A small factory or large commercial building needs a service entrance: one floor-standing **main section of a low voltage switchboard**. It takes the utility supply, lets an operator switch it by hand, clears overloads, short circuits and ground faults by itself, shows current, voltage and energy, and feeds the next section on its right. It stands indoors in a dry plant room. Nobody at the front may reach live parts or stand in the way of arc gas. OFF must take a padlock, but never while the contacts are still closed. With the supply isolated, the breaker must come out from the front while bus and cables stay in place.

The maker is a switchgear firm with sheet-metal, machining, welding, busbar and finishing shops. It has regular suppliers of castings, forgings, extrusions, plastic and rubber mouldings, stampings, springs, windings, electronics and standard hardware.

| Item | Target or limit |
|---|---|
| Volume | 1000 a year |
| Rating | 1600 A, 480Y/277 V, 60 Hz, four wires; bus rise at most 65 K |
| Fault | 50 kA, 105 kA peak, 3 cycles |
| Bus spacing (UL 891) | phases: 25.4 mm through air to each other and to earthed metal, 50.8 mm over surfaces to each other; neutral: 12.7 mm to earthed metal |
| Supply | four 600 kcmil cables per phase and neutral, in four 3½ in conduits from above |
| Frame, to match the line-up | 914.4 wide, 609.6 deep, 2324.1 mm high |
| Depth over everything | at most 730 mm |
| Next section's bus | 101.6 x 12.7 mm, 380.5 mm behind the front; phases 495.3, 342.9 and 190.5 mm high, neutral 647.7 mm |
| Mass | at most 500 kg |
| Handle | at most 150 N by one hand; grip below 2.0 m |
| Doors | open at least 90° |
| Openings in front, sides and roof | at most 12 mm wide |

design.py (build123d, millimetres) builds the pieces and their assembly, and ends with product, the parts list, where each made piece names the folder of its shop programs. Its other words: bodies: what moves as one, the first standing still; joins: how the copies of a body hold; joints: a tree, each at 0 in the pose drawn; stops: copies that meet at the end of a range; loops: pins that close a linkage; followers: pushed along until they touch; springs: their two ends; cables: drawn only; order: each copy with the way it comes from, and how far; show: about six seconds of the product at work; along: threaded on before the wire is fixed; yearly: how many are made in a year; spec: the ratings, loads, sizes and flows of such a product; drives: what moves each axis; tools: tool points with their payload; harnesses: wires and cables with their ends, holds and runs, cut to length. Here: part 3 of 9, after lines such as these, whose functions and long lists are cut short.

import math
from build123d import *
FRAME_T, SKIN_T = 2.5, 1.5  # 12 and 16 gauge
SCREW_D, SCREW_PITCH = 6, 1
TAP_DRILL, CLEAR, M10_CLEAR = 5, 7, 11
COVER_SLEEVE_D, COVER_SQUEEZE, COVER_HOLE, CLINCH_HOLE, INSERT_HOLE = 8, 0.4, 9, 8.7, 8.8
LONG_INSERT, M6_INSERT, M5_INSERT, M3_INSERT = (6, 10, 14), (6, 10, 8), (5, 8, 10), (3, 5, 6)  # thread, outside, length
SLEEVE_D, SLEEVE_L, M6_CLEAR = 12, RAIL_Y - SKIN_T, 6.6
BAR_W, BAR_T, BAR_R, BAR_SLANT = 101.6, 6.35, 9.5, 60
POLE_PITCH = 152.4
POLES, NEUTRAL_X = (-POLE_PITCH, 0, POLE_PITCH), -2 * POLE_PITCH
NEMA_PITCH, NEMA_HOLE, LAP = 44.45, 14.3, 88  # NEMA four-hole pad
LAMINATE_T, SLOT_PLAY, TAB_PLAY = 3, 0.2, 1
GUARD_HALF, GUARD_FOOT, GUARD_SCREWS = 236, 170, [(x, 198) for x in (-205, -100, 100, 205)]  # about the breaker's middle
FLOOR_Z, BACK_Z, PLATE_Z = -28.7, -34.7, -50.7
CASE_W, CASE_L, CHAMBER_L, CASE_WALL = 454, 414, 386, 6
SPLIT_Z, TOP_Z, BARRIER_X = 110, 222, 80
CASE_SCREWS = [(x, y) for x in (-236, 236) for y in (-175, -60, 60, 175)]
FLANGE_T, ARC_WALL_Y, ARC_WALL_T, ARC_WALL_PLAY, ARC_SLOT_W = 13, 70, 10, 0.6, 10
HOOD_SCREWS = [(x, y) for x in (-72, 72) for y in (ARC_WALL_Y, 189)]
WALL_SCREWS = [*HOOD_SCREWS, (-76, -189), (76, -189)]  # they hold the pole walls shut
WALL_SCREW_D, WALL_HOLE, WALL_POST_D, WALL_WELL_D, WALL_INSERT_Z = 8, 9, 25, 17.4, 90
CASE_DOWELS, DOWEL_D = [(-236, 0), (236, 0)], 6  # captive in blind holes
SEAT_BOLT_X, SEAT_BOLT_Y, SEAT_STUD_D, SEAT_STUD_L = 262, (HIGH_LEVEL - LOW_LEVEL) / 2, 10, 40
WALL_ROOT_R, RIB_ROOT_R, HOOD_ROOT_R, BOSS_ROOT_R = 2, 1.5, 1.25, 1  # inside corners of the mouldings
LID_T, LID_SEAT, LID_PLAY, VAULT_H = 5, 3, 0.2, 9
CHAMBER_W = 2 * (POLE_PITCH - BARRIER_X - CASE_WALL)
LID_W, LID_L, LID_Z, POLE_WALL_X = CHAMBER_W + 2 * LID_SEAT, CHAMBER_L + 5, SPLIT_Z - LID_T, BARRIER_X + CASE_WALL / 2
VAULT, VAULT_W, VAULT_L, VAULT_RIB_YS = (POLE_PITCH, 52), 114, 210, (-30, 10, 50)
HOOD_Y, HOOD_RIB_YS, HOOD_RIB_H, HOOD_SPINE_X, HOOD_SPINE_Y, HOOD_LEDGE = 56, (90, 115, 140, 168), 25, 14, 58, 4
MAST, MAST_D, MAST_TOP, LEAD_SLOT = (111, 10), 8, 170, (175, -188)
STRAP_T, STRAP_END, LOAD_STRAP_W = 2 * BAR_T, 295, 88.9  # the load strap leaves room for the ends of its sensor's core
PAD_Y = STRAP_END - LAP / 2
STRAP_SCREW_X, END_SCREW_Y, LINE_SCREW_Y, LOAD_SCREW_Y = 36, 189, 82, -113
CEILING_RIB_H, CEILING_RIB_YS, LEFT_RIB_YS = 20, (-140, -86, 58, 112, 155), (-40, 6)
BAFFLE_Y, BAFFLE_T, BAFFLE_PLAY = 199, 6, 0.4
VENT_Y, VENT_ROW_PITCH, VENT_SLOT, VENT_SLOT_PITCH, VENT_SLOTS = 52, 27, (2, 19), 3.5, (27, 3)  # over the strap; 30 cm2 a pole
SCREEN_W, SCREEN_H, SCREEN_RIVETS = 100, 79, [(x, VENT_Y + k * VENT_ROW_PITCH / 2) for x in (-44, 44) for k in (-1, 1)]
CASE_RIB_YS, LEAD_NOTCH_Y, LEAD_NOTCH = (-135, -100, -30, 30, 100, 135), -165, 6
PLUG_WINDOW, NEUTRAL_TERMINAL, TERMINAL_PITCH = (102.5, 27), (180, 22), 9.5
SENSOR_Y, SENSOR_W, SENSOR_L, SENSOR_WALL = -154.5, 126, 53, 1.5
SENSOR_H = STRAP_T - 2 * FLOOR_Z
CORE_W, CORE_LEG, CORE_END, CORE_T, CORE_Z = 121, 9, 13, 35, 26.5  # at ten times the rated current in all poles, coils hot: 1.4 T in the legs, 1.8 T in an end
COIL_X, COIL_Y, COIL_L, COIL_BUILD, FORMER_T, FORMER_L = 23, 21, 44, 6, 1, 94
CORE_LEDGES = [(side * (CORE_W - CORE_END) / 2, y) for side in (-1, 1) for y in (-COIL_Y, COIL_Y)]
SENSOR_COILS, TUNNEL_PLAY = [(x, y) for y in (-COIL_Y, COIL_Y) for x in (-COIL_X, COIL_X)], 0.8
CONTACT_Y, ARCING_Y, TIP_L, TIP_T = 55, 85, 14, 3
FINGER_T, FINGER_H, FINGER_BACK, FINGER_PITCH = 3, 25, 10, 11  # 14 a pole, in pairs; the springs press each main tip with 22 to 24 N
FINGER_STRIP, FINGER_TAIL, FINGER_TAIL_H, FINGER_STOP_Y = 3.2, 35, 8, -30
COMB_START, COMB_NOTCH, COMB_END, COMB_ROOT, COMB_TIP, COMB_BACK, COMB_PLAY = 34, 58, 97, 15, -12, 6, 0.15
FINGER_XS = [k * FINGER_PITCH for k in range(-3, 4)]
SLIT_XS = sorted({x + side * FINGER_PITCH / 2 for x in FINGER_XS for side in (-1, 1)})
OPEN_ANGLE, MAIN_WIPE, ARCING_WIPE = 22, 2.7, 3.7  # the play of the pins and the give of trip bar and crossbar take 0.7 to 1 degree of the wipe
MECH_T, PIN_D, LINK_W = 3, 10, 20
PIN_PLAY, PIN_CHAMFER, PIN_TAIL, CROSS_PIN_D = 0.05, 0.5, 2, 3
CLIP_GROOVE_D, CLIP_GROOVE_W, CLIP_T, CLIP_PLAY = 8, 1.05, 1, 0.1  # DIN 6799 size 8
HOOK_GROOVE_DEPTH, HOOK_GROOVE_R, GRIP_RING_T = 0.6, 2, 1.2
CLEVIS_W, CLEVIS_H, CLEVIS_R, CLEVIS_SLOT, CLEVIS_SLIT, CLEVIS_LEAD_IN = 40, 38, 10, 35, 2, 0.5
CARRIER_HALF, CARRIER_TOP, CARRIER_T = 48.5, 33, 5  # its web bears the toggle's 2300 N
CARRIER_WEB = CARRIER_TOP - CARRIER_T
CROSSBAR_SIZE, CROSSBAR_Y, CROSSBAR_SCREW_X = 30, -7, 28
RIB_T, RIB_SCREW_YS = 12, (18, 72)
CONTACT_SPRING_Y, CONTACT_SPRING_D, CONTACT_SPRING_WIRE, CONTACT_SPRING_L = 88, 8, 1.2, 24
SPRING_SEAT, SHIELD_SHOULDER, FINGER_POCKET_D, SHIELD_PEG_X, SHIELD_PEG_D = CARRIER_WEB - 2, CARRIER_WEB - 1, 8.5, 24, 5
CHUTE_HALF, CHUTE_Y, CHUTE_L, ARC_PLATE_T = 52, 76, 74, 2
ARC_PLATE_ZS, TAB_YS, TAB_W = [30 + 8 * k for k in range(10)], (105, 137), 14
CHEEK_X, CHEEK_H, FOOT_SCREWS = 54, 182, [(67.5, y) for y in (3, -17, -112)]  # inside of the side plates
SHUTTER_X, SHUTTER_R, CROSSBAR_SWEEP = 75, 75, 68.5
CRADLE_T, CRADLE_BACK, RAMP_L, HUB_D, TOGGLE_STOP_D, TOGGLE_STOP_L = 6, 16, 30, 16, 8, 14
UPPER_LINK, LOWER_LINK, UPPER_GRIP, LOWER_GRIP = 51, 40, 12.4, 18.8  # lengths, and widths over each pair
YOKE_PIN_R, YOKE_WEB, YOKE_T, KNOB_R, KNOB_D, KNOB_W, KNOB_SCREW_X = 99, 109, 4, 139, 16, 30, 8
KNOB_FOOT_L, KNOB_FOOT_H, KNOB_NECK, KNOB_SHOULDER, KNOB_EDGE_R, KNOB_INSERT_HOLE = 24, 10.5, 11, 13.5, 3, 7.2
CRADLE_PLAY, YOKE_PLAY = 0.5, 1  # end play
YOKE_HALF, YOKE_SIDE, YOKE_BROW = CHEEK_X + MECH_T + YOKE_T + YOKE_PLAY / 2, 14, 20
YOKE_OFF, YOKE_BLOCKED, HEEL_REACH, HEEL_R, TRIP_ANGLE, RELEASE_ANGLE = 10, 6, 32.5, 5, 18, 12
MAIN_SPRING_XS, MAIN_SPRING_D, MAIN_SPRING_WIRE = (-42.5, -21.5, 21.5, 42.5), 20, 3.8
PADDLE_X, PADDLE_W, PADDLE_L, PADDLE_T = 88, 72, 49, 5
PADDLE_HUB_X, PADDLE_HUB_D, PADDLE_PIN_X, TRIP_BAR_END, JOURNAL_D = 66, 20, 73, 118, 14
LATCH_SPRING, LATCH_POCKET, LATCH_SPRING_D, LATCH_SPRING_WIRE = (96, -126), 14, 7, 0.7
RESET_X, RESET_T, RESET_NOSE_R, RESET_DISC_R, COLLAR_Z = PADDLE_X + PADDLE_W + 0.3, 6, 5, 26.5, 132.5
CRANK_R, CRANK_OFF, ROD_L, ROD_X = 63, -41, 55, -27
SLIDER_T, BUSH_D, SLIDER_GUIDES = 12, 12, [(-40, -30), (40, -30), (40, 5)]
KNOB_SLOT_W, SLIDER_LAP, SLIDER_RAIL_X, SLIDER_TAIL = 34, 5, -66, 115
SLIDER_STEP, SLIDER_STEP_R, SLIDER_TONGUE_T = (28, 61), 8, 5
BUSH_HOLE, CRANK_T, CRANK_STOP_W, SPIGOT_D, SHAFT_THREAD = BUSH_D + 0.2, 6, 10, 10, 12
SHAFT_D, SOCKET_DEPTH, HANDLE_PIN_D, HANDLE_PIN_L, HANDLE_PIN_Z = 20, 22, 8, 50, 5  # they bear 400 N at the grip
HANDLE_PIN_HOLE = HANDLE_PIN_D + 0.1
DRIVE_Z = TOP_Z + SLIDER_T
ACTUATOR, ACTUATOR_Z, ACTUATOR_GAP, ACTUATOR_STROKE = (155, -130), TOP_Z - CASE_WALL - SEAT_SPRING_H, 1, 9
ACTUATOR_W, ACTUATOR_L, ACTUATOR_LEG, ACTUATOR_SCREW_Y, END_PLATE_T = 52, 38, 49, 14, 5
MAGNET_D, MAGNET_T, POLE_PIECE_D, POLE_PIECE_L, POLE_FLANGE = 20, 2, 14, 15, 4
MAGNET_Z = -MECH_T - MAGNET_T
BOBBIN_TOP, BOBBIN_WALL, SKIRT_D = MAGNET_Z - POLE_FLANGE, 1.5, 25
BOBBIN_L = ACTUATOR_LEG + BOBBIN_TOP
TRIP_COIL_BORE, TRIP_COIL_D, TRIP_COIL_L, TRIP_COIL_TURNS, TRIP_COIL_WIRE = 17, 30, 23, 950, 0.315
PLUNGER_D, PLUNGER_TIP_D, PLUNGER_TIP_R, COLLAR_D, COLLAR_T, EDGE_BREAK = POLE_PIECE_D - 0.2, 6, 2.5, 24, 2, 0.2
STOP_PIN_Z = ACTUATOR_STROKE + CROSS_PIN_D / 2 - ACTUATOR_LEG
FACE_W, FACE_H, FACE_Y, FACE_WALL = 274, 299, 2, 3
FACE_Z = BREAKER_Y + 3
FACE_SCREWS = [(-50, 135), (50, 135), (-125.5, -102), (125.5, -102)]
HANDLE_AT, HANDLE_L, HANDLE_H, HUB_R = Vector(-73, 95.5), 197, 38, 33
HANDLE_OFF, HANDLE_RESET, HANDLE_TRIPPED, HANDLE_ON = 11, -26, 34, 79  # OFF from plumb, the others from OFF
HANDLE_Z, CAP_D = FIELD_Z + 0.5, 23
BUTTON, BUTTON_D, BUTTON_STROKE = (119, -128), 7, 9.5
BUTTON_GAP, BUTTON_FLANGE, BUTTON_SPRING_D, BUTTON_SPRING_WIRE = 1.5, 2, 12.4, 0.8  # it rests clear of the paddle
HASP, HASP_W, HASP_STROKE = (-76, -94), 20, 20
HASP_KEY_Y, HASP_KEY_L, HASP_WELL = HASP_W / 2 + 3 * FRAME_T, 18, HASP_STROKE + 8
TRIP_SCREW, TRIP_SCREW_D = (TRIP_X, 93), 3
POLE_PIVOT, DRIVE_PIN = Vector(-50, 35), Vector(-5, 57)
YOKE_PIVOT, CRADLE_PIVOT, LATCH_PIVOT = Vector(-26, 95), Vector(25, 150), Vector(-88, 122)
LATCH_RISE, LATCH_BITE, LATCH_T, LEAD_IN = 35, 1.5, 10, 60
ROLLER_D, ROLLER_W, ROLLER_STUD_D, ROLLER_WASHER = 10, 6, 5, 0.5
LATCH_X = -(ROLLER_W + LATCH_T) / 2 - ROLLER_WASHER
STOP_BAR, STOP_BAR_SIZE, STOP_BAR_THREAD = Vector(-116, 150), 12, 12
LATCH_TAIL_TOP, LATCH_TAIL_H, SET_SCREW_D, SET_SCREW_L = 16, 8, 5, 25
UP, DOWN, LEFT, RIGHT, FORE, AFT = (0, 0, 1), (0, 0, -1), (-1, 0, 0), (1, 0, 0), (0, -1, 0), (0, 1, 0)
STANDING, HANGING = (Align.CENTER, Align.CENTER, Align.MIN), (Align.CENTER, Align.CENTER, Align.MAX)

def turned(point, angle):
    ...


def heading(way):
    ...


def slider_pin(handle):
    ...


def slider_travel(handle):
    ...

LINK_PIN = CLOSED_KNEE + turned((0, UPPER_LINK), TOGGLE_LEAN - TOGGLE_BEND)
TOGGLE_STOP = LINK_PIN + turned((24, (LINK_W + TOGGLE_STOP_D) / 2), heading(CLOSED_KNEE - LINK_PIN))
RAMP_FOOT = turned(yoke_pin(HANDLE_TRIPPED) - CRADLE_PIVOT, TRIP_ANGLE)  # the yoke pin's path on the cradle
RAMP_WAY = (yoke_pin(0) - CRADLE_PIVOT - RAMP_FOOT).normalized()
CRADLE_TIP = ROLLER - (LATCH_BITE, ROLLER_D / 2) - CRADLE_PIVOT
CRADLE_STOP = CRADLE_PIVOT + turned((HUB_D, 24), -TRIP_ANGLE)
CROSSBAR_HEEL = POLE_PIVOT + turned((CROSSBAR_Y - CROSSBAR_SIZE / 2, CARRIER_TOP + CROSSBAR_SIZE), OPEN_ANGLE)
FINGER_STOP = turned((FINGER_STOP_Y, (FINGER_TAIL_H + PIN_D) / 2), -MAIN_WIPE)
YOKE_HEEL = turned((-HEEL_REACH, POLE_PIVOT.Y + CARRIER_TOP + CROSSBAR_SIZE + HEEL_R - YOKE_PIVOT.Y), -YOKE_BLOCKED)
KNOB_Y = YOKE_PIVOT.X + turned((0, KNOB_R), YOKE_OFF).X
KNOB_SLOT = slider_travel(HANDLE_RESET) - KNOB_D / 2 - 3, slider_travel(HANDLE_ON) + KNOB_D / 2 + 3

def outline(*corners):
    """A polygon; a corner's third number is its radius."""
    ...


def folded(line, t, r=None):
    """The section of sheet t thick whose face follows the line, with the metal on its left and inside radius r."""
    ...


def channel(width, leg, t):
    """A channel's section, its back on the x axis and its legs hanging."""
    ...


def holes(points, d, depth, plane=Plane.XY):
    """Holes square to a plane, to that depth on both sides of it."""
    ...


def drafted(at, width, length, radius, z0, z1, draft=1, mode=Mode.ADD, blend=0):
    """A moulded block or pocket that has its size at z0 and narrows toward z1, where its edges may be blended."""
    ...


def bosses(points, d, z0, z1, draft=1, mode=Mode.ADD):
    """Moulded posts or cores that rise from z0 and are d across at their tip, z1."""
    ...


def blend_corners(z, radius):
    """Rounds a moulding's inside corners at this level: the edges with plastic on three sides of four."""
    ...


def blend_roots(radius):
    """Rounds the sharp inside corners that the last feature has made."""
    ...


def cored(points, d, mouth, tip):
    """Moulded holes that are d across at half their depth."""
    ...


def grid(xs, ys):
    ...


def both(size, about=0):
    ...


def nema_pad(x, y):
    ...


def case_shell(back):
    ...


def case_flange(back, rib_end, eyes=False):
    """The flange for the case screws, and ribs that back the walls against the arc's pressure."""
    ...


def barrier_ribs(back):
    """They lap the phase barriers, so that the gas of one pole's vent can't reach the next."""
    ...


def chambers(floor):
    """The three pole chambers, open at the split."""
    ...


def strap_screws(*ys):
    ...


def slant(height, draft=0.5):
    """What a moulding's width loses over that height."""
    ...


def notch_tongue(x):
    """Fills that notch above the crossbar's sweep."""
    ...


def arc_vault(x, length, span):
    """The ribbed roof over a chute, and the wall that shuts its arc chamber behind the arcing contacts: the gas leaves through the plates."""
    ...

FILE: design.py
def make_pole_lid():
    """Clamped between base and cover, it shuts the right pole's arc chamber off from the trip bar, the actuator, the leads and the trip unit."""
    roof, saddle = SPLIT_Z + VAULT_H, PADDLE_X - 0.4 - POLE_WALL_X
    slot = 2 * math.sqrt((RESET_DISC_R + 0.4) ** 2 - (LATCH_PIVOT.Y - SPLIT_Z) ** 2)
    with BuildPart() as part:
        drafted((POLE_PITCH, 0), LID_W, LID_L, 9, SPLIT_Z, LID_Z)
        arc_vault(POLE_PITCH, VAULT_L, CHAMBER_W)
        for y in VAULT_RIB_YS:
            drafted((POLE_PITCH, y), VAULT_W - 2, 4, 1.5, roof, roof + 10)
        blend_roots(HOOD_ROOT_R)
        bosses([MAST], MAST_D, roof, MAST_TOP)  # holds the sensors' lead up to the plug window
        notch_tongue(POLE_WALL_X)
        drafted((POLE_WALL_X + saddle / 2, LATCH_PIVOT.X), saddle, PADDLE_HUB_D + 10, 0, SPLIT_Z, LATCH_PIVOT.Y)  # closes round the paddle's hub
        holes([LATCH_PIVOT], PADDLE_HUB_D + 0.8, CASE_WALL, Plane.YZ.offset(POLE_WALL_X))
        drafted((POLE_WALL_X, LATCH_PIVOT.X), 3 * CASE_WALL, PADDLE_HUB_D + 2.4, 0, LATCH_PIVOT.Y, LATCH_PIVOT.Y - 4, 25, Mode.SUBTRACT)  # lead-in
        drafted((PADDLE_X + PADDLE_W / 2 + 4, LATCH_PIVOT.X - PADDLE_L + 6), PADDLE_W + 10, 20, 2, SPLIT_Z, SPLIT_Z - 1.5, 3, Mode.SUBTRACT)  # for the paddle's swing
        drafted((RESET_X + RESET_T / 2, LATCH_PIVOT.X), RESET_T + 0.8, slot, 0, SPLIT_Z, LID_Z, 0.5, Mode.SUBTRACT)  # the reset lever's disc fills it
        drafted((LEAD_SLOT[0], -LID_L / 2), LEAD_NOTCH, LID_L + 2 * LEAD_SLOT[1] + LEAD_NOTCH, 2.5, SPLIT_Z, LID_Z, mode=Mode.SUBTRACT)  # the sensor's leads are sealed in here
        bosses([LATCH_SPRING], 14, LID_Z, SPLIT_Z - LATCH_POCKET - 3)
        cored([LATCH_SPRING], LATCH_SPRING_D + 0.6, SPLIT_Z, SPLIT_Z - LATCH_POCKET)
    return part.part


def make_breaker_cover():
    ceiling, top = TOP_Z - CASE_WALL, Plane.XY.offset(TOP_Z)
    left, ledge = CASE_WALL - CASE_W / 2, [y for _, y in HOOD_SCREWS[:2]]
    well, well_w, well_l = (HASP[0] + HASP_KEY_L / 2 - 0.5, HASP[1] + 1.5 * FRAME_T), HASP_KEY_L + 4, 2 * HASP_KEY_Y - FRAME_T + 1
    with BuildPart() as part:
        case_shell(TOP_Z)
        case_flange(SPLIT_Z + FLANGE_T, 200)
        barrier_ribs(TOP_Z)
        chambers(ceiling)
        for ys, end in ((CEILING_RIB_YS, POLE_WALL_X), (LEFT_RIB_YS, -POLE_WALL_X)):
            for y in ys:
                drafted(((left + end) / 2, y), end - left, CASE_WALL, 0, ceiling, ceiling - CEILING_RIB_H)
        for x in both(BARRIER_X):
            drafted((x, sum(ledge) / 2), 2 * HOOD_LEDGE + slant(ceiling - SPLIT_Z), ledge[1] - ledge[0], 0, ceiling, SPLIT_Z, 0.5)  # holds the middle hood's edge
        bosses(WALL_SCREWS, WALL_POST_D, ceiling, SPLIT_Z, 0.5)
        bosses(WALL_SCREWS, WALL_WELL_D, TOP_Z, SPLIT_Z + FLANGE_T, 0.5, Mode.SUBTRACT)
        with BuildPart():
            drafted((-POLE_PITCH, 0), LID_W, LID_L, 9, SPLIT_Z, LID_Z + LID_PLAY)  # a lip round the left pole breaks the joint
            drafted((-POLE_PITCH, 0), CHAMBER_W + LID_PLAY, CHAMBER_L + LID_PLAY, 6, LID_Z, SPLIT_Z, mode=Mode.SUBTRACT)
            split(bisect_by=Plane.XZ.offset(LID_PLAY - HOOD_Y))
        notch_tongue(-POLE_WALL_X)
        drafted((POLE_WALL_X, LATCH_PIVOT.X), 14, PADDLE_HUB_D + 10 + 3 * LID_PLAY, 0, SPLIT_Z, LATCH_PIVOT.Y + LID_PLAY, mode=Mode.SUBTRACT)  # for the lid's saddle
        holes([LATCH_PIVOT], PADDLE_HUB_D + 0.8, CASE_WALL, Plane.YZ.offset(POLE_WALL_X))
        for x in both(POLE_WALL_X):
            drafted((x, LEAD_NOTCH_Y), 14, LEAD_NOTCH + 0.4, 0, LID_Z, SPLIT_Z + LEAD_NOTCH, mode=Mode.SUBTRACT)  # the sensors' leads are sealed in here
        drafted((0, KNOB_Y + sum(KNOB_SLOT) / 2), KNOB_SLOT_W, KNOB_SLOT[1] - KNOB_SLOT[0], 2, TOP_Z, ceiling, mode=Mode.SUBTRACT)  # for the knob
        drafted(well, well_w + 7, well_l + 7, 5, ceiling, TOP_Z - HASP_WELL - 4, blend=3)
        drafted(well, well_w, well_l, 1, TOP_Z, TOP_Z - HASP_WELL, 0.5, Mode.SUBTRACT)  # the hasp's key bears on its upper wall
        bosses(SLIDER_GUIDES, 18, ceiling, ceiling - 5.5)
        holes(SLIDER_GUIDES, INSERT_HOLE, 9.5, top)
        bosses(FACE_SCREWS, 10, ceiling, ceiling - 10)
        holes(FACE_SCREWS + GUARD_SCREWS, 3.3, 14, top)
        with Locations(Pos(HANDLE_AT) * Rot(Z=CRANK_OFF + HANDLE_RESET)):
            drafted((CRANK_R - 12, 0.1 - (LINK_W + CRANK_STOP_W) / 2), 24, CRANK_STOP_W, 2, TOP_Z, DRIVE_Z - 1, blend=1)  # stops the crank at RESET
        bosses([HANDLE_AT], 18, ceiling, ceiling - 7)
        holes([HANDLE_AT], SPIGOT_D + 0.2, 9, top)
        holes([BUTTON], BUTTON_D + 0.4, CASE_WALL, top)
        bosses([TRIP_SCREW], 11, ceiling, ceiling - 7)
        holes([TRIP_SCREW], 4.6, 9, top)
        holes(grid([ACTUATOR[0]], both(ACTUATOR_SCREW_Y, ACTUATOR[1])), 4.5, CASE_WALL, top)
        drafted(PLUG_WINDOW, 26, 26, 2, TOP_Z, ceiling, mode=Mode.SUBTRACT)  # for the trip unit's plugs, over the pole lid
        holes(grid([NEUTRAL_TERMINAL[0]], both(TERMINAL_PITCH / 2, NEUTRAL_TERMINAL[1])), 4.5, CASE_WALL, top)
        terminal_screws = grid([NEUTRAL_TERMINAL[0]], both(1.5 * TERMINAL_PITCH, NEUTRAL_TERMINAL[1]))
        bosses(terminal_screws, 10, ceiling, ceiling - 10)
        holes(terminal_screws, 3.3, 14, top)
        holes(CASE_SCREWS, CLEAR, FLANGE_T, Plane.XY.offset(SPLIT_Z))
        holes(WALL_SCREWS, WALL_HOLE, FLANGE_T, Plane.XY.offset(SPLIT_Z))
        holes(CASE_DOWELS, DOWEL_D + 0.2, 7, Plane.XY.offset(SPLIT_Z))
    return part.part


def make_mounting_plate():
    """Backs the base, takes the strap screws in blind holes and bolts to a cross channel."""
    with BuildPart() as part:
        with Locations((0, 12)):
            Box(2 * SEAT_BOLT_X + 36, 76, BACK_Z - PLATE_Z, align=HANGING)
        holes(strap_screws(END_SCREW_Y - SEAT_BOLT_Y), INSERT_HOLE, 11)
        holes(grid(both(SEAT_BOLT_X), [0]), M10_CLEAR, BACK_Z - PLATE_Z)
    return part.part


def make_end_barrier(strap=LOAD_STRAP_W):
    """Shuts the load end, so that the gas leaves only upward, between the phase barriers."""
    with BuildPart() as part:
        Box(strap + 13, SPLIT_Z - STRAP_T - BAFFLE_PLAY, BAFFLE_T, align=(Align.CENTER, Align.MIN, Align.CENTER))
    return part.part


def make_vent_baffle():
    """Carries the screen at the line end."""
    columns, rows = VENT_SLOTS
    with BuildPart() as part:
        add(make_end_barrier(BAR_W))
        with BuildSketch(), Locations((0, VENT_Y)), GridLocations(0, VENT_ROW_PITCH, 1, rows):
            RectangleRounded(columns * VENT_SLOT_PITCH, VENT_SLOT[1], 2.5)
        extrude(amount=BAFFLE_T, both=True, mode=Mode.SUBTRACT)
        holes(SCREEN_RIVETS, 3.3, BAFFLE_T)
    return part.part


def make_vent_screen():
    """Cools and de-ionises the gas before it reaches the line terminals. It touches no live metal."""
    with BuildPart() as part:
        with BuildSketch(), Locations((0, VENT_Y)):
            RectangleRounded(SCREEN_W, SCREEN_H, 2)
            with GridLocations(VENT_SLOT_PITCH, VENT_ROW_PITCH, *VENT_SLOTS):
                Rectangle(*VENT_SLOT, mode=Mode.SUBTRACT)
        extrude(amount=SKIN_T)
        holes(SCREEN_RIVETS, 3.3, SKIN_T)
    return part.part


# Breaker poles


def make_strap(side, width, inner_end, inner_screw):
    """A terminal strap that ends in a NEMA four-hole pad."""
    with BuildPart() as part:
        with Locations((0, (side * STRAP_END + inner_end) / 2)):
            Box(width, STRAP_END - abs(inner_end), STRAP_T, align=STANDING)
        holes(nema_pad(0, side * PAD_Y), NEMA_HOLE, STRAP_T)
        holes(grid(both(STRAP_SCREW_X), (inner_screw, side * END_SCREW_Y)), CLEAR, STRAP_T)
    return part.part


def make_line_strap():
    return make_strap(1, BAR_W, CONTACT_Y - 15, LINE_SCREW_Y)


def make_load_strap():
    return make_strap(-1, LOAD_STRAP_W, POLE_PIVOT.X + 20, LOAD_SCREW_Y)


def make_contact(width):
    with BuildPart() as part:
        Box(width, TIP_L, TIP_T, align=STANDING)
    return part.part


def make_pivot_clevis():
    """Its slit cheeks are leaves that spring washers press onto each pair of fingers; they carry the current through the pivot.

    A leaf gives 1 mm to 590 N, so a pair that is 0.1 under its slot keeps 65 N of the washer's 100.
    They run in contact grease, and drag on the crossbar with 4.5 N m of the toggle's 17."""
    foot, side = STRAP_T - POLE_PIVOT.Y, CLEVIS_W / 2
    top, mouth = foot + CLEVIS_H, FINGER_T + CLEVIS_LEAD_IN
    with BuildPart() as part:
        extrude(Plane.YZ * outline((-side, foot), (side, foot), (side, top, CLEVIS_R), (-side, top, CLEVIS_R)), CARRIER_HALF - CARRIER_T - 0.5, both=True)
        with Locations((0, 0, top)):
            for width, count in ((2 * FINGER_T, len(FINGER_XS)), (CLEVIS_SLIT, len(SLIT_XS))):
                with GridLocations(FINGER_PITCH, 0, count, 1):
                    Box(width, CLEVIS_W, CLEVIS_SLOT, align=HANGING, mode=Mode.SUBTRACT)
        for x in FINGER_XS:
            extrude(Plane.XZ * outline((x - mouth, top), (x, top - mouth), (x + mouth, top)), side, both=True, mode=Mode.SUBTRACT)
        holes([(0, 0)], PIN_D, CARRIER_HALF, Plane.YZ)
    return part.part

def make_finger(tip_y, wipe, nose):
    """A contact arm about its pivot, as it lies when closed. Two lie side by side under one spring, and each finds its own seat; open, their tails rest on the carrier's stop pin."""
    top, tip, seat = FINGER_BACK, tip_y - POLE_PIVOT.X, STRAP_T + 2 * TIP_T - POLE_PIVOT.Y
    belly, rest = top - FINGER_H, turned(FINGER_STOP, wipe).Y - PIN_D / 2
    tail = (-top, top, 5), (-2 * top, rest, 5), (-FINGER_TAIL, rest, 2), (-FINGER_TAIL, -FINGER_TAIL_H / 2, 2), (0, belly, 9)
    pocket = turned((CONTACT_SPRING_Y - CONTACT_SPRING_D / 2, SPRING_SEAT - CONTACT_SPRING_L), wipe)
    near, far = both(FINGER_POCKET_D / 2, pocket.X + CONTACT_SPRING_D / 2)
    with BuildPart() as part:
        back = *((tip + y, z, 2) for y, z in nose), (far, top), (far, pocket.Y), (near, pocket.Y), (near, top)
        extrude(Plane.YZ * outline(*tail, (tip - 16, belly, 4), (tip - TIP_L / 2, seat), (tip + TIP_L / 2, seat), *back), FINGER_T / 2, both=True)
        holes([(0, 0)], PIN_D, FINGER_T, Plane.YZ)
    return part.part


def make_main_finger():
    return make_finger(CONTACT_Y, MAIN_WIPE, [(TIP_L / 2, FINGER_BACK)])


def make_arcing_finger():
    return make_finger(ARCING_Y, ARCING_WIPE, [(19, 18), (12, 20), (0, FINGER_BACK)])


def make_contact_carrier():
    top, t = CARRIER_TOP, CARRIER_T
    web = Plane.XY.offset(top)
    with BuildPart() as part:
        extrude(Plane.XZ * Pos(0, top) * channel(2 * CARRIER_HALF, 65, t), 100, both=True)
        side = outline((-24, top), (-24, 19, 3), (-40, 19, 8), (-40, 0, 8), (-6, -15, 8), (70, -15, 8), (98, -4, 8), (98, top))
        extrude(Plane.YZ * side, CARRIER_HALF, both=True, mode=Mode.INTERSECT)
        holes([(0, 0), FINGER_STOP], PIN_D, CARRIER_HALF, Plane.YZ)
        with BuildSketch(web), Locations((0, (DRIVE_PIN - POLE_PIVOT).X)):
            RectangleRounded(30, 35, 3)  # window for the lower links
        extrude(amount=-t, mode=Mode.SUBTRACT)
        holes(grid(both(CROSSBAR_SCREW_X), [CROSSBAR_Y]), SCREW_D, t, web)
        holes(grid([0], RIB_SCREW_YS), M6_CLEAR, t, web)
        holes(grid(both(SHIELD_PEG_X), [CONTACT_SPRING_Y]), SHIELD_PEG_D, t, web)
    return part.part


def make_spring_shield():
    """Seats the contact springs, and keeps the current out of them. Its comb holds the pairs of fingers apart: at 105 kA peak an outer pair is drawn inward with 1.4 kN."""
    half, side = CARRIER_HALF - CARRIER_T - 2 * COMB_PLAY, FINGER_T + COMB_PLAY
    flanks = [-half, *(flank for x in FINGER_XS for flank in both(side, x)), half]
    notch = FINGER_PITCH + side
    with BuildPart() as part:
        back = (notch, COMB_NOTCH), (notch, COMB_START), (half, COMB_START), (half, COMB_END)  # notched for the lower links
        with BuildSketch(Plane.XY.offset(COMB_ROOT)):
            add(outline(*back, *((-x, y) for x, y in reversed(back))))
        extrude(amount=COMB_BACK, taper=1)
        drafted((0, CONTACT_SPRING_Y), 81, 15, 3, COMB_ROOT, SHIELD_SHOULDER)
        drafted((0, CONTACT_SPRING_Y), 77, 14, 3, SHIELD_SHOULDER, CARRIER_WEB)
        for left, right in zip(flanks[::2], flanks[1::2]):
            x = (left + right) / 2
            start = COMB_NOTCH if abs(x) < notch else COMB_START
            drafted((x, (start + COMB_END) / 2), right - left, COMB_END - start, 0, COMB_ROOT, COMB_TIP, 0.5)
        bosses(grid(FINGER_XS, [CONTACT_SPRING_Y]), FINGER_POCKET_D + 0.5, COMB_TIP, COMB_ROOT, 0.5, Mode.SUBTRACT)
        bosses(grid(FINGER_XS, [CONTACT_SPRING_Y]), FINGER_POCKET_D, COMB_ROOT, SPRING_SEAT, mode=Mode.SUBTRACT)
        bosses(grid(both(SHIELD_PEG_X), [CONTACT_SPRING_Y]), SHIELD_PEG_D - 0.4, CARRIER_WEB, CARRIER_TOP)
    return part.part


def make_crossbar():
    with BuildPart() as part:
        Box(2 * (POLE_PITCH + CARRIER_HALF), CROSSBAR_SIZE, CROSSBAR_SIZE, align=STANDING)
        holes([(x, 0) for pole in POLES for x in both(CROSSBAR_SCREW_X, pole)], M6_CLEAR, CROSSBAR_SIZE)
    return part.part


def make_crossbar_shutter():
    """Swings with the crossbar, and keeps the notch in a pole wall covered."""
    with BuildPart() as part:
        with BuildSketch():
            add(outline((-34, 13, 3), (19, 8, 3), (50, 85), (-63, 85)))
            Circle(SHUTTER_R, mode=Mode.INTERSECT)
            with Locations((CROSSBAR_Y, CARRIER_TOP + CROSSBAR_SIZE / 2)):
                Rectangle(CROSSBAR_SIZE + 0.1, CROSSBAR_SIZE + 0.1, mode=Mode.SUBTRACT)
                with GridLocations(CROSSBAR_SIZE - 2, CROSSBAR_SIZE - 2, 2, 2):
                    Circle(2, mode=Mode.SUBTRACT)
        extrude(amount=LAMINATE_T / 2, both=True)
    return part.part


def make_drive_rib():
    """Bridges the middle carrier's window and takes the toggle's thrust."""
    pin, seat = DRIVE_PIN - POLE_PIVOT, CARRIER_TOP
    start, end = RIB_SCREW_YS[0] - 9, RIB_SCREW_YS[1] + 9
    with BuildPart() as part:
        lobe = (pin.X - 10, seat), (pin.X - 10, pin.Y - 9, 8), (pin.X + 10, pin.Y - 9, 8), (pin.X + 10, seat)
        extrude(Plane.YZ * outline((start, seat), *lobe, (end, seat), (end, seat + 10, 3), (start, seat + 10, 3)), RIB_T / 2, both=True)
        holes([pin], PIN_D, RIB_T, Plane.YZ)
        holes(grid([0], RIB_SCREW_YS), 6, 10, Plane.XY.offset(seat))
    return part.part


def tab_side(root, grip, staked):
    """One side of a tab as (along, across): straight, or staked over what it grips."""
    out, side = root + grip, TAB_W / 2
    spread = side + 1.5
    head = [(out, side), (out, spread), (out + 2, spread)] if staked else [(out + 2 * spread / side, side)]
    return [(root, side), *head]


def tabbed_edge(start, end, staked):
    """The right edge of a plate in the chute, with two tabs through the cheek."""
    edge, half = [(CHUTE_HALF, start)], tab_side(CHUTE_HALF, LAMINATE_T, staked)
    for y in TAB_YS:
        edge += [(x, y - v) for x, v in half] + [(x, y + v) for x, v in reversed(half)]
    return [*edge, (CHUTE_HALF, end)]


def make_arc_plate(staked=True):
    with BuildPart() as part:
        half = [(4, CHUTE_Y + 42, 3), (9, CHUTE_Y + 22, 5), (42, CHUTE_Y, 2), *tabbed_edge(CHUTE_Y, CHUTE_Y + CHUTE_L, staked)]
        extrude(outline(*half, *((-x, *rest) for x, *rest in reversed(half))), ARC_PLATE_T)
    return part.part


def make_arc_runner(staked=True):
    """Leads the arc from the arcing contact under the plates, and fixes the chute to the strap."""
    with BuildPart() as part:
        half = [*tabbed_edge(ARCING_Y + TIP_L / 2 + 1, END_SCREW_Y - 2, staked), (CHUTE_HALF - 7, END_SCREW_Y + 6.5)]
        extrude(outline(*half, *((-x, y) for x, y in reversed(half))), ARC_PLATE_T)
        holes(grid(both(STRAP_SCREW_X), [END_SCREW_Y]), CLEAR, ARC_PLATE_T)
    return part.part


def make_chute_cheek():
    with BuildPart() as part:
        with BuildSketch():
            with Locations((CHUTE_Y, 7)):
                Rectangle(CHUTE_L + 2, SPLIT_Z - 8, align=Align.MIN)
            with Locations(*grid(TAB_YS, [z + ARC_PLATE_T / 2 for z in (STRAP_T, *ARC_PLATE_ZS)])):
                SlotCenterToCenter(TAB_W - 0.4, ARC_PLATE_T + 0.2, mode=Mode.SUBTRACT)
        extrude(amount=LAMINATE_T / 2, both=True)
    return part.part


# Pole sensors: z along the strap, y toward the operator


def sensor_room(inset, floor, top, mode=Mode.ADD):
    """The sensor case's outside, or so much less."""
    inset += (SENSOR_L - top) * math.tan(math.radians(0.5))
    drafted((0, 0), SENSOR_W - 2 * inset, SENSOR_H - 2 * inset, 3 - inset, top, floor, 0.5, mode, 2.2 - inset)


def sensor_tunnel(wall, mode):
    """It clears the strap at its narrow end."""
    grow = 2 * (TUNNEL_PLAY + wall) + slant(SENSOR_L)
    drafted((0, 0), LOAD_STRAP_W + grow, STRAP_T + grow, wall + 1, 0, SENSOR_L, 0.5, mode)


def make_sensor_case():
    with BuildPart() as part:
        sensor_room(0, 0, SENSOR_L)
        sensor_room(SENSOR_WALL, SENSOR_WALL, SENSOR_L, Mode.SUBTRACT)
        sensor_tunnel(SENSOR_WALL, Mode.ADD)
        bosses(CORE_LEDGES, 2.5, SENSOR_WALL, CORE_Z - CORE_T / 2)
        blend_corners(SENSOR_WALL, 0.7)
        sensor_tunnel(0, Mode.SUBTRACT)
    return part.part


def make_sensor_core():
    """A U with a wound leg on each face of the strap: the coils lie along the current that they balance, and little flux leaks."""
    end, inner = CORE_W / 2 - CORE_END, COIL_Y - CORE_LEG / 2
    half = [(-CORE_W / 2, inner + CORE_LEG, 2), (end, inner + CORE_LEG), (end, inner), (-end, inner, 0.4)]
    with BuildPart() as part:
        extrude(Pos(Z=CORE_Z) * outline(*half, *((x, -y, *radius) for x, y, *radius in reversed(half))), CORE_T / 2, both=True)
    return part.part


def make_sensor_yoke():
    """Bonded across the core's legs once the coils are on."""
    with BuildPart() as part, Locations(((CORE_W - CORE_END) / 2, 0, CORE_Z)):
        Box(CORE_END, 2 * COIL_Y + CORE_LEG, CORE_T)
    return part.part


def make_sleeve(inside, outside, length):
    """A layer round a leg of the sensor's core, between two distances from it."""
    with BuildPart() as part:
        with BuildSketch(Plane.YZ), Locations((0, CORE_Z)):
            for grow, mode in ((outside, Mode.ADD), (inside, Mode.SUBTRACT)):
                RectangleRounded(CORE_LEG + 2 * grow, CORE_T + 2 * grow, grow + 0.2, mode=mode)
        extrude(amount=length / 2, both=True)
    return part.part


def make_coil_former():
    return make_sleeve(0.1, FORMER_T, FORMER_L)


def make_sensor_coil():
    return make_sleeve(FORMER_T, FORMER_T + COIL_BUILD, COIL_L)


def make_sensor_resin():
    potted = [make_sensor_case(), make_sensor_core(), make_sensor_yoke()]
    potted += placed(make_coil_former(), [Pos(Y=y) for y in both(COIL_Y)]) + placed(make_sensor_coil(), [Pos(*at) for at in SENSOR_COILS])
    with BuildPart() as part:
        sensor_room(SENSOR_WALL / 2, SENSOR_WALL / 2, SENSOR_L - 0.5)
        sensor_tunnel(SENSOR_WALL / 2, Mode.SUBTRACT)
        add(potted, mode=Mode.SUBTRACT)
        with Locations(*((0, y, CORE_Z) for y in both(COIL_Y))):
            Box(FORMER_L, CORE_LEG + FORMER_T, CORE_T + FORMER_T, mode=Mode.SUBTRACT)
    return part.part


# Breaker mechanism


def make_right_side_plate():
    """Straddles the crossbar."""
    back = CROSSBAR_HEEL.X - 2
    with BuildPart() as part:
        extrude(Plane.XZ * folded([(CHEEK_X, CHEEK_H), (CHEEK_X, 0), (SHUTTER_X - 0.5, 0)], MECH_T), 130, both=True)
        arch = (back, 0), (back, 102, 6), (-39, 102, 3), (-39, 0)
        ear = (-100, 140, 5), (-106, STOP_BAR.Y + 10, 8), (-126, STOP_BAR.Y + 10, 8)
        side = outline((-126, 0), *arch, (12, 0), (12, 80, 10), (62, 146, 10), (62, CHEEK_H, 12), (36, CHEEK_H, 10), (-6, 152, 20), *ear)
        extrude(Plane.YZ * side, BARRIER_X, mode=Mode.INTERSECT)
        holes([CRADLE_PIVOT, CRADLE_STOP, LATCH_PIVOT], PIN_D, BARRIER_X, Plane.YZ)
        holes([YOKE_PIVOT], SCREW_D, BARRIER_X, Plane.YZ)
        holes([STOP_BAR], M6_CLEAR, BARRIER_X, Plane.YZ)
        holes(FOOT_SCREWS, CLEAR, MECH_T)
    return part.part


def make_left_side_plate():
    right = make_right_side_plate()
    with BuildPart() as part:
        mirror(right, Plane.YZ)
    return part.part


def make_link(length, hole=PIN_D):
    with BuildPart() as part:
        with BuildSketch(), Locations((length / 2, 0)):
            SlotCenterToCenter(length, LINK_W)
        extrude(amount=MECH_T / 2, both=True)
        holes([(0, 0), (length, 0)], hole, MECH_T)
    return part.part


def make_knee_spacer():
    """Joins the two upper links into a fork that straddles the cradle."""
    with BuildPart() as part:
        Cylinder(LINK_W / 2, UPPER_GRIP - 2 * MECH_T)
        Hole(PIN_D / 2)
        holes([(0, 0)], CROSS_PIN_D, LINK_W, Plane.YZ)
    return part.part


def make_cradle():
    """Carries the toggle. The yoke pin rides up its ramp to reset it; its tip then pushes the latch's roller aside and comes to lie under it."""
    ramp = RAMP_FOOT + turned(RAMP_WAY, 90) * PIN_D / 2
    root, horn = ramp + RAMP_WAY * (CRADLE_BACK - ramp.Y) / RAMP_WAY.Y, ramp + RAMP_WAY * RAMP_L
    lip, stop = CRADLE_TIP - (0, 2), TOGGLE_STOP - CRADLE_PIVOT
    chin = lip + turned((16, 0), -LEAD_IN)
    with BuildPart() as part:
        heel = (HUB_D / 2, -10), (HUB_D / 2, 30, 3), (-6, 30, 3), (-14, CRADLE_BACK, 6)
        back = (root.X, root.Y, 6), (horn.X, horn.Y, 3), (horn.X - 12, horn.Y - 9, 6), (CRADLE_TIP.X + 18, CRADLE_TIP.Y, 6)
        belly = CRADLE_TIP, lip, (chin.X, chin.Y, 2), (stop.X + 3, stop.Y - 11, 10)
        extrude(outline(*heel, *back, *belly), CRADLE_T / 2, both=True)
        Cylinder(HUB_D - 2, CRADLE_T)
        holes([(0, 0)], HUB_D, CRADLE_T)
        holes([LINK_PIN - CRADLE_PIVOT], PIN_D, CRADLE_T)
        holes([stop], TOGGLE_STOP_D, CRADLE_T)
    return part.part


def make_frame_tube():
    """The cradle's hub, and the spacer that stops it."""
    with BuildPart() as part:
        Cylinder(HUB_D / 2, 2 * CHEEK_X - CRADLE_PLAY)
        Hole(PIN_D / 2)
    return part.part


def make_pin(ends, clips, hooks=(), cross_pins=()):
    """Ground bar with grooves for DIN 6799 clips and for spring hooks."""
    r = (PIN_D - PIN_PLAY) / 2
    with BuildPart() as part:
        with Locations((0, 0, ends[0])):
            Cylinder(r, ends[1] - ends[0], align=STANDING)
        chamfer(part.edges().filter_by(GeomType.CIRCLE), PIN_CHAMFER)
        with BuildSketch(Plane.XZ):
            for z in clips:
                with Locations((CLIP_GROOVE_D / 2, z)):
                    Rectangle(2, CLIP_GROOVE_W, align=(Align.MIN, Align.CENTER))
            for z in hooks:
                with Locations((r + HOOK_GROOVE_R - HOOK_GROOVE_DEPTH, z)):
                    Circle(HOOK_GROOVE_R)
        revolve(axis=Axis.Z, mode=Mode.SUBTRACT)
        for z, angle in cross_pins:
            holes([(0, z)], CROSS_PIN_D, PIN_D, Plane.YZ.rotated((0, 0, angle)))
    return part.part


def clipped(left, right):
    """Ends of a pin, and middles of its clip grooves outside two faces."""
    return [(left - reach, right + reach) for reach in (CLIP_PLAY + CLIP_GROOVE_W + PIN_TAIL, CLIP_PLAY + CLIP_GROOVE_W / 2)]


(TRIP_BAR_START, _), TRIP_BAR_CLIPS = clipped(-CHEEK_X - MECH_T, -CHEEK_X)
PIN_SIZES = {
    "Carrier pin": clipped(*both(CARRIER_HALF)),
    "Drive pin": clipped(*both(LOWER_GRIP / 2)),
    "Link pin": clipped(*both(UPPER_GRIP / 2)),
    "Frame pin": clipped(*both(CHEEK_X + MECH_T)),
    "Yoke pin": (*clipped(*both(YOKE_HALF)), MAIN_SPRING_XS),
    "Knee pin": (both(CHEEK_X - 5), (), MAIN_SPRING_XS, [(0, 0)]),  # no groove where the springs bend it most: grip rings hold the links
    "Trip bar": ((TRIP_BAR_START, TRIP_BAR_END), TRIP_BAR_CLIPS, (), [(LATCH_X, 0), (PADDLE_PIN_X, 90)]),
}


def make_bush(length):
    """Screwed down tight; a link turns, or the slider runs, under its flange."""
    with BuildPart() as part:
        Cylinder(BUSH_D / 2, length, align=STANDING)
        with Locations((0, 0, length)):
            Cylinder(9, 2, align=STANDING)
        Hole(M6_CLEAR / 2)
    return part.part


def make_yoke():
    """If the contacts are welded, its heels land on the closed crossbar: they pry at the weld, and keep the handle from OFF."""
    top, back, sole = YOKE_WEB + YOKE_T, YOKE_HEEL.X - HEEL_R, YOKE_HEEL.Y - HEEL_R
    with BuildPart() as part:
        extrude(Plane.XZ * Pos(0, top) * channel(2 * YOKE_HALF, top + 12, YOKE_T), HEEL_REACH + 2 * HEEL_R, both=True)
        heel = (-YOKE_SIDE, 70, 20), (back, 28, 10), (back, sole, HEEL_R), (-12, sole, 4), (-12, -12, 12)
        leg = outline((-YOKE_SIDE, top), *heel, (YOKE_SIDE, -12, 12), (YOKE_SIDE, 84, 10), (YOKE_BROW, YOKE_PIN_R, 10), (YOKE_BROW, top))
        extrude(Plane.YZ * leg, YOKE_HALF, both=True, mode=Mode.INTERSECT)
        holes([(0, 0)], BUSH_HOLE, YOKE_HALF, Plane.YZ)
        holes([(0, YOKE_PIN_R)], PIN_D, YOKE_HALF, Plane.YZ)
        holes(grid(both(KNOB_SCREW_X), [0]), M5_INSERT[0] + 0.5, YOKE_T, Plane.XY.offset(top))
        with BuildSketch(Plane.XY.offset(top)), Locations((0, -YOKE_SIDE)):
            RectangleRounded(2 * CRADLE_T, 10, 2)  # clears the cradle's ramp
        extrude(amount=-YOKE_T, mode=Mode.SUBTRACT)
    return part.part


def make_yoke_knob():
    """Insulates the slider from the live yoke. With the yoke blocked, 400 N at the grip put 30 MPa on its neck and 1.5 kN on each insert. The mould parts on its middle plane."""
    rise, end = KNOB_R - YOKE_WEB - YOKE_T, KNOB_W / 2
    side = (KNOB_FOOT_L / 2, 0), (KNOB_FOOT_L / 2, KNOB_FOOT_H, 2), (KNOB_NECK / 2, KNOB_SHOULDER, 2), (KNOB_NECK / 2 - 1, rise)
    face = (end, -1), (end, KNOB_FOOT_H), (end - 2, KNOB_SHOULDER), (end - 2, rise + 1)
    with BuildPart() as part:
        extrude(Plane.YZ * outline(*side, *((-y, *rest) for y, *rest in reversed(side))), end, both=True)
        extrude(Plane.XZ * outline(*face, *((-x, z) for x, z in reversed(face))), KNOB_FOOT_L / 2, both=True, taper=1, mode=Mode.INTERSECT)
        head = outline((-end, 0), *((x, KNOB_D / 2, KNOB_EDGE_R) for x in both(end - 0.2)), (end, 0))
        revolve(Pos(Z=rise) * head, Axis((0, 0, rise), RIGHT))
        holes(grid(both(KNOB_SCREW_X), [0]), KNOB_INSERT_HOLE, KNOB_FOOT_H)
    return part.part


def make_latch():
    """Its roller stands straight over its pivot, so the cradle's load doesn't turn it. Its tail rests on the stop bar's set screw."""
    with BuildPart() as part:
        with BuildSketch():
            Circle(LINK_W / 2)
            with Locations((0, LATCH_RISE / 2)):
                SlotCenterToCenter(LATCH_RISE, 13, rotation=90)
            with Locations((0, LATCH_TAIL_TOP)):
                RectangleRounded(LATCH_PIVOT.X - STOP_BAR.X + SET_SCREW_D, LATCH_TAIL_H, 1.5, align=(Align.MAX, Align.MAX))
            offset(amount=1.5)
            offset(amount=-1.5)
        extrude(amount=LATCH_T / 2, both=True)
        Hole(PIN_D / 2)
        holes([(0, LATCH_RISE)], ROLLER_STUD_D, LATCH_T)
        holes([(0, 0)], CROSS_PIN_D, LINK_W, Plane.YZ)
    return part.part


def make_stop_bar():
    """Between the side plates; with its set screw the latch's bite is set to a gauge, before the cover goes on."""
    with BuildPart() as part:
        Box(2 * CHEEK_X, STOP_BAR_SIZE, STOP_BAR_SIZE)
        for x in both(CHEEK_X):
            holes([(0, 0)], SCREW_D, STOP_BAR_THREAD, Plane.YZ.offset(x))
            holes([(0, 0)], TAP_DRILL, STOP_BAR_THREAD + 3, Plane.YZ.offset(x))
        holes([(LATCH_X, 0)], SET_SCREW_D, STOP_BAR_SIZE)
    return part.part


def make_trip_paddle(drilled=True):
    """Its hub sheathes the live trip bar from inside the middle pole to beyond its end, and carries the reset lever."""
    r, start, end = PADDLE_HUB_D / 2, PADDLE_HUB_X - PADDLE_X, RESET_X + RESET_T + 0.7 - PADDLE_X
    with BuildPart() as part:
        with BuildSketch(Plane.YZ):
            Rectangle(PADDLE_L, PADDLE_T, align=(Align.MAX, Align.CENTER))
        extrude(amount=PADDLE_W)
        revolve(outline((start, 0), (start, r), (PADDLE_W, r), (PADDLE_W, JOURNAL_D / 2), (end, JOURNAL_D / 2), (end, 0)), Axis.X)
        half = (start + 0.2, r + 1), (PADDLE_W - 0.2, r + 1), (PADDLE_W, JOURNAL_D / 2), (end - 0.2, r + 1)
        extrude(Plane.XZ * outline((start, 0), *half, (end, 0), *((x, -z) for x, z in reversed(half))), PADDLE_L + 1, both=True, mode=Mode.INTERSECT)
        bosses([(LATCH_SPRING[0] - PADDLE_X, LATCH_SPRING[1] - LATCH_PIVOT.X)], 4, -PADDLE_T / 2, -PADDLE_T / 2 - 2.5)
        if drilled:
            floor = TRIP_BAR_END + 2 - PADDLE_X
            revolve(outline((start, 0), (start, PIN_D / 2), (floor, PIN_D / 2), (floor + 0.3 * PIN_D, 0)), Axis.X, mode=Mode.SUBTRACT)
            holes([(PADDLE_PIN_X - PADDLE_X, 0)], CROSS_PIN_D, r + 1)
    return part.part


def make_reset_lever():
    """Loose on the paddle's hub: the opening crossbar strikes its tail, and its nose lifts the actuator's plunger back onto the magnet."""
    nose = Vector(ACTUATOR[1], COLLAR_Z - RESET_NOSE_R)
    tail = POLE_PIVOT + turned((CROSSBAR_Y - CROSSBAR_SIZE / 2 - RESET_NOSE_R, CARRIER_TOP + CROSSBAR_SIZE - 5), OPEN_ANGLE)
    elbow = tail + turned((-1.5, 14), OPEN_ANGLE)
    with BuildPart() as part:
        with BuildSketch():
            Circle(RESET_DISC_R)
            for start, end in ((LATCH_PIVOT, nose), (LATCH_PIVOT, elbow), (elbow, tail)):
                with Locations((start + end) / 2 - LATCH_PIVOT):
                    SlotCenterToCenter((end - start).length, 2 * RESET_NOSE_R, heading(end - start))
            offset(amount=3)
            offset(amount=-3)
            Circle(JOURNAL_D / 2 + 0.15, mode=Mode.SUBTRACT)
        extrude(amount=RESET_T)
    return part.part


def make_trip_button():
    foot = LATCH_PIVOT.Y + PADDLE_T / 2 + BUTTON_GAP - FACE_Z
    with BuildPart() as part:
        r, collar, seat = BUTTON_D / 2, TOP_Z + BUTTON_STROKE - FACE_Z, -FACE_WALL - BUTTON_FLANGE
        flange = (r, -FACE_WALL), (4, -FACE_WALL), (BUTTON_D, -FACE_WALL - 0.2), (BUTTON_D, seat + 0.1), (5, seat)  # seats its spring
        profile = outline((0, 0), (r, 0, 1), *flange, (5, collar), (r, collar), (r, foot, 3), (0, foot))
        revolve(Plane.XZ * profile, Axis.Z)
    return part.part


# Trip actuator: the magnet holds the plunger on the pole piece with 160 N against the spring's 71; 610 ampere-turns let it go, and the trip store gives 900


def make_actuator_frame(staked=True):
    half = ACTUATOR_L / 2
    side = [(half, 0), (half, -ACTUATOR_LEG), *((y, -z) for z, y in tab_side(ACTUATOR_LEG, END_PLATE_T, staked))]
    with BuildPart() as part:
        extrude(Plane.XZ * channel(ACTUATOR_W, 2 * ACTUATOR_LEG, MECH_T), half, both=True)
        extrude(Plane.YZ * outline(*side, *((-y, z) for y, z in reversed(side))), ACTUATOR_W, both=True, mode=Mode.INTERSECT)
        holes(grid([0], both(ACTUATOR_SCREW_Y)), 4, MECH_T)
    return part.part


def make_end_plate():
    """Leads the flux from the plunger back into the frame."""
    with BuildPart() as part:
        with BuildSketch():
            Rectangle(ACTUATOR_W, ACTUATOR_L)
            with GridLocations(ACTUATOR_W, 0, 2, 1):
                Rectangle(2 * MECH_T + SLOT_PLAY, TAB_W + SLOT_PLAY, mode=Mode.SUBTRACT)
        extrude(amount=-END_PLATE_T)
        holes([(0, 0)], POLE_PIECE_D, END_PLATE_T)
    return part.part


def make_pole_piece():
    with BuildPart() as part:
        Cylinder(MAGNET_D / 2, POLE_FLANGE, align=HANGING)
        Cylinder(POLE_PIECE_D / 2, POLE_PIECE_L, align=HANGING)
        chamfer(part.edges().sort_by(Axis.Z)[0], EDGE_BREAK)
    return part.part


def make_bobbin_core():
    """The room inside the bobbin."""
    with BuildPart() as part:
        bosses([(0, 0)], SKIRT_D - 2 * BOBBIN_WALL, -BOBBIN_L, -TRIP_COIL_L - 2 * BOBBIN_WALL)
        fillet(part.edges().sort_by(Axis.Z)[-1], 0.5)
        bosses([(0, 0)], POLE_PIECE_D + 0.1, -BOBBIN_L, 0, 0.5)
    return part.part


def make_bobbin():
    """Its skirt stands on the end plate, and has holes for fitting the stop pin."""
    core, wall, taper = make_bobbin_core(), BOBBIN_WALL, 0.25
    tube, rim, skirt, low = TRIP_COIL_BORE / 2, TRIP_COIL_D / 2 + 1, SKIRT_D / 2, -wall - TRIP_COIL_L
    with BuildPart() as part:
        spool = (rim, 0), (rim, taper - wall), (tube, -wall, 0.5), (tube, low, 0.5), (rim, low - taper), (rim, low - wall + taper / 2)
        revolve(Plane.XZ * outline((0, 0), *spool, (skirt, low - wall, 0.5), (skirt, -BOBBIN_L), (0, -BOBBIN_L)), Axis.Z)
        add(core, mode=Mode.SUBTRACT)
        holes([(0, STOP_PIN_Z - BOBBIN_TOP)], CROSS_PIN_D + 2, SKIRT_D, Plane.XZ)
    return part.part


def make_trip_coil():
    with BuildPart() as part:
        Cylinder(TRIP_COIL_D / 2, TRIP_COIL_L, align=HANGING)
        Hole(TRIP_COIL_BORE / 2)
        fillet(part.edges().filter_by(GeomType.CIRCLE), 0.5)
    return part.part


def make_plunger():
    r, tip, rim = PLUNGER_D / 2, PLUNGER_TIP_D / 2, COLLAR_D / 2
    face, collar, end = MAGNET_Z - POLE_PIECE_L, COLLAR_Z - ACTUATOR_Z, LATCH_PIVOT.Y + PADDLE_T / 2 + ACTUATOR_GAP - ACTUATOR_Z
    with BuildPart() as part:
        armature = (0, face), (r - EDGE_BREAK, face), (r, face - EDGE_BREAK), (r, collar + COLLAR_T)
        revolve(Plane.XZ * outline(*armature, (rim, collar + COLLAR_T), (rim, collar), (tip, collar), (tip, end, PLUNGER_TIP_R), (0, end)), Axis.Z)
        holes([(0, STOP_PIN_Z)], CROSS_PIN_D, PLUNGER_D, Plane.XZ)
    return part.part


# Rotary drive and face


def slider_plan():
    """The slider's outline, with the notch for the hasp's key."""
    key, root = HASP[1] + HASP_KEY_Y - KNOB_Y, HASP[0] + HASP_KEY_L + 4.5
    notch = (SLIDER_RAIL_X, key + 6.5, 1), (root, key + 6.5, 4.4), (root, key - 2.5, 4.4), (SLIDER_RAIL_X, key - 2.5, 1)
    half, tip = KNOB_SLOT_W / 2 + SLIDER_LAP, KNOB_SLOT[1] + SLIDER_LAP - slider_travel(HANDLE_RESET)
    head = (55, 82, 6), (half, 82, 6), (half, tip, 6), (-half, tip, 6), (-half, 61, 6), (-55, 61, 6)
    return outline((SLIDER_RAIL_X, -SLIDER_TAIL, 3), (55, -SLIDER_TAIL, 6), *head, (-55, 0, 6), (SLIDER_RAIL_X, -11, 6), *notch)


def make_slider():
    """Its window takes the knob; the ends of its slots stop the handle at ON. Tail and tongue keep the knob's slot shut, and its rail lets the hasp out only at OFF."""
    low, high = slider_travel(HANDLE_RESET) - 1, slider_travel(HANDLE_ON)
    with BuildPart() as part:
        extrude(slider_plan(), SLIDER_T)
        with BuildSketch():
            RectangleRounded(KNOB_W + 1, KNOB_D + 0.2, KNOB_EDGE_R)
            with Locations(*((x, y - KNOB_Y - (low + high) / 2) for x, y in SLIDER_GUIDES)):
                SlotOverall(high - low + BUSH_D, BUSH_HOLE, rotation=90)
        extrude(amount=SLIDER_T, mode=Mode.SUBTRACT)
        with BuildSketch(Plane.XY.offset(SLIDER_TONGUE_T)), Locations(SLIDER_STEP):
            RectangleRounded(SLIDER_TAIL, SLIDER_TAIL, SLIDER_STEP_R, align=(Align.MAX, Align.MIN))
        extrude(amount=SLIDER_T, mode=Mode.SUBTRACT)  # the crank swings over the tongue
        holes([slider_pin(0) - (0, KNOB_Y)], SCREW_D, SLIDER_T)
    return part.part


def make_crank():
    with BuildPart() as part:
        with BuildSketch():
            Circle(16)
            with Locations((CRANK_R / 2, 0)):
                SlotCenterToCenter(CRANK_R, LINK_W)
        extrude(amount=-CRANK_T)
        holes([(0, 0)], SHAFT_D, CRANK_T)
        holes([(CRANK_R, 0)], SCREW_D, CRANK_T)
    return part.part


def make_handle_shaft():
    top = HANDLE_Z + SOCKET_DEPTH - TOP_Z
    with BuildPart() as part:
        Cylinder(SHAFT_D / 2, top, align=STANDING)
        Cylinder(SPIGOT_D / 2, 8, align=HANGING)
        chamfer([part.edges().sort_by(Axis.Z)[k] for k in (0, -1)], 0.5)
        holes([(0, top - SOCKET_DEPTH + HANDLE_PIN_Z)], HANDLE_PIN_HOLE, SHAFT_D, Plane.YZ)
        holes([(0, 0)], SCREW_D, SHAFT_THREAD, Plane.XY.offset(top))
        holes([(0, 0)], TAP_DRILL, SOCKET_DEPTH - HANDLE_PIN_Z, Plane.XY.offset(top))
    return part.part
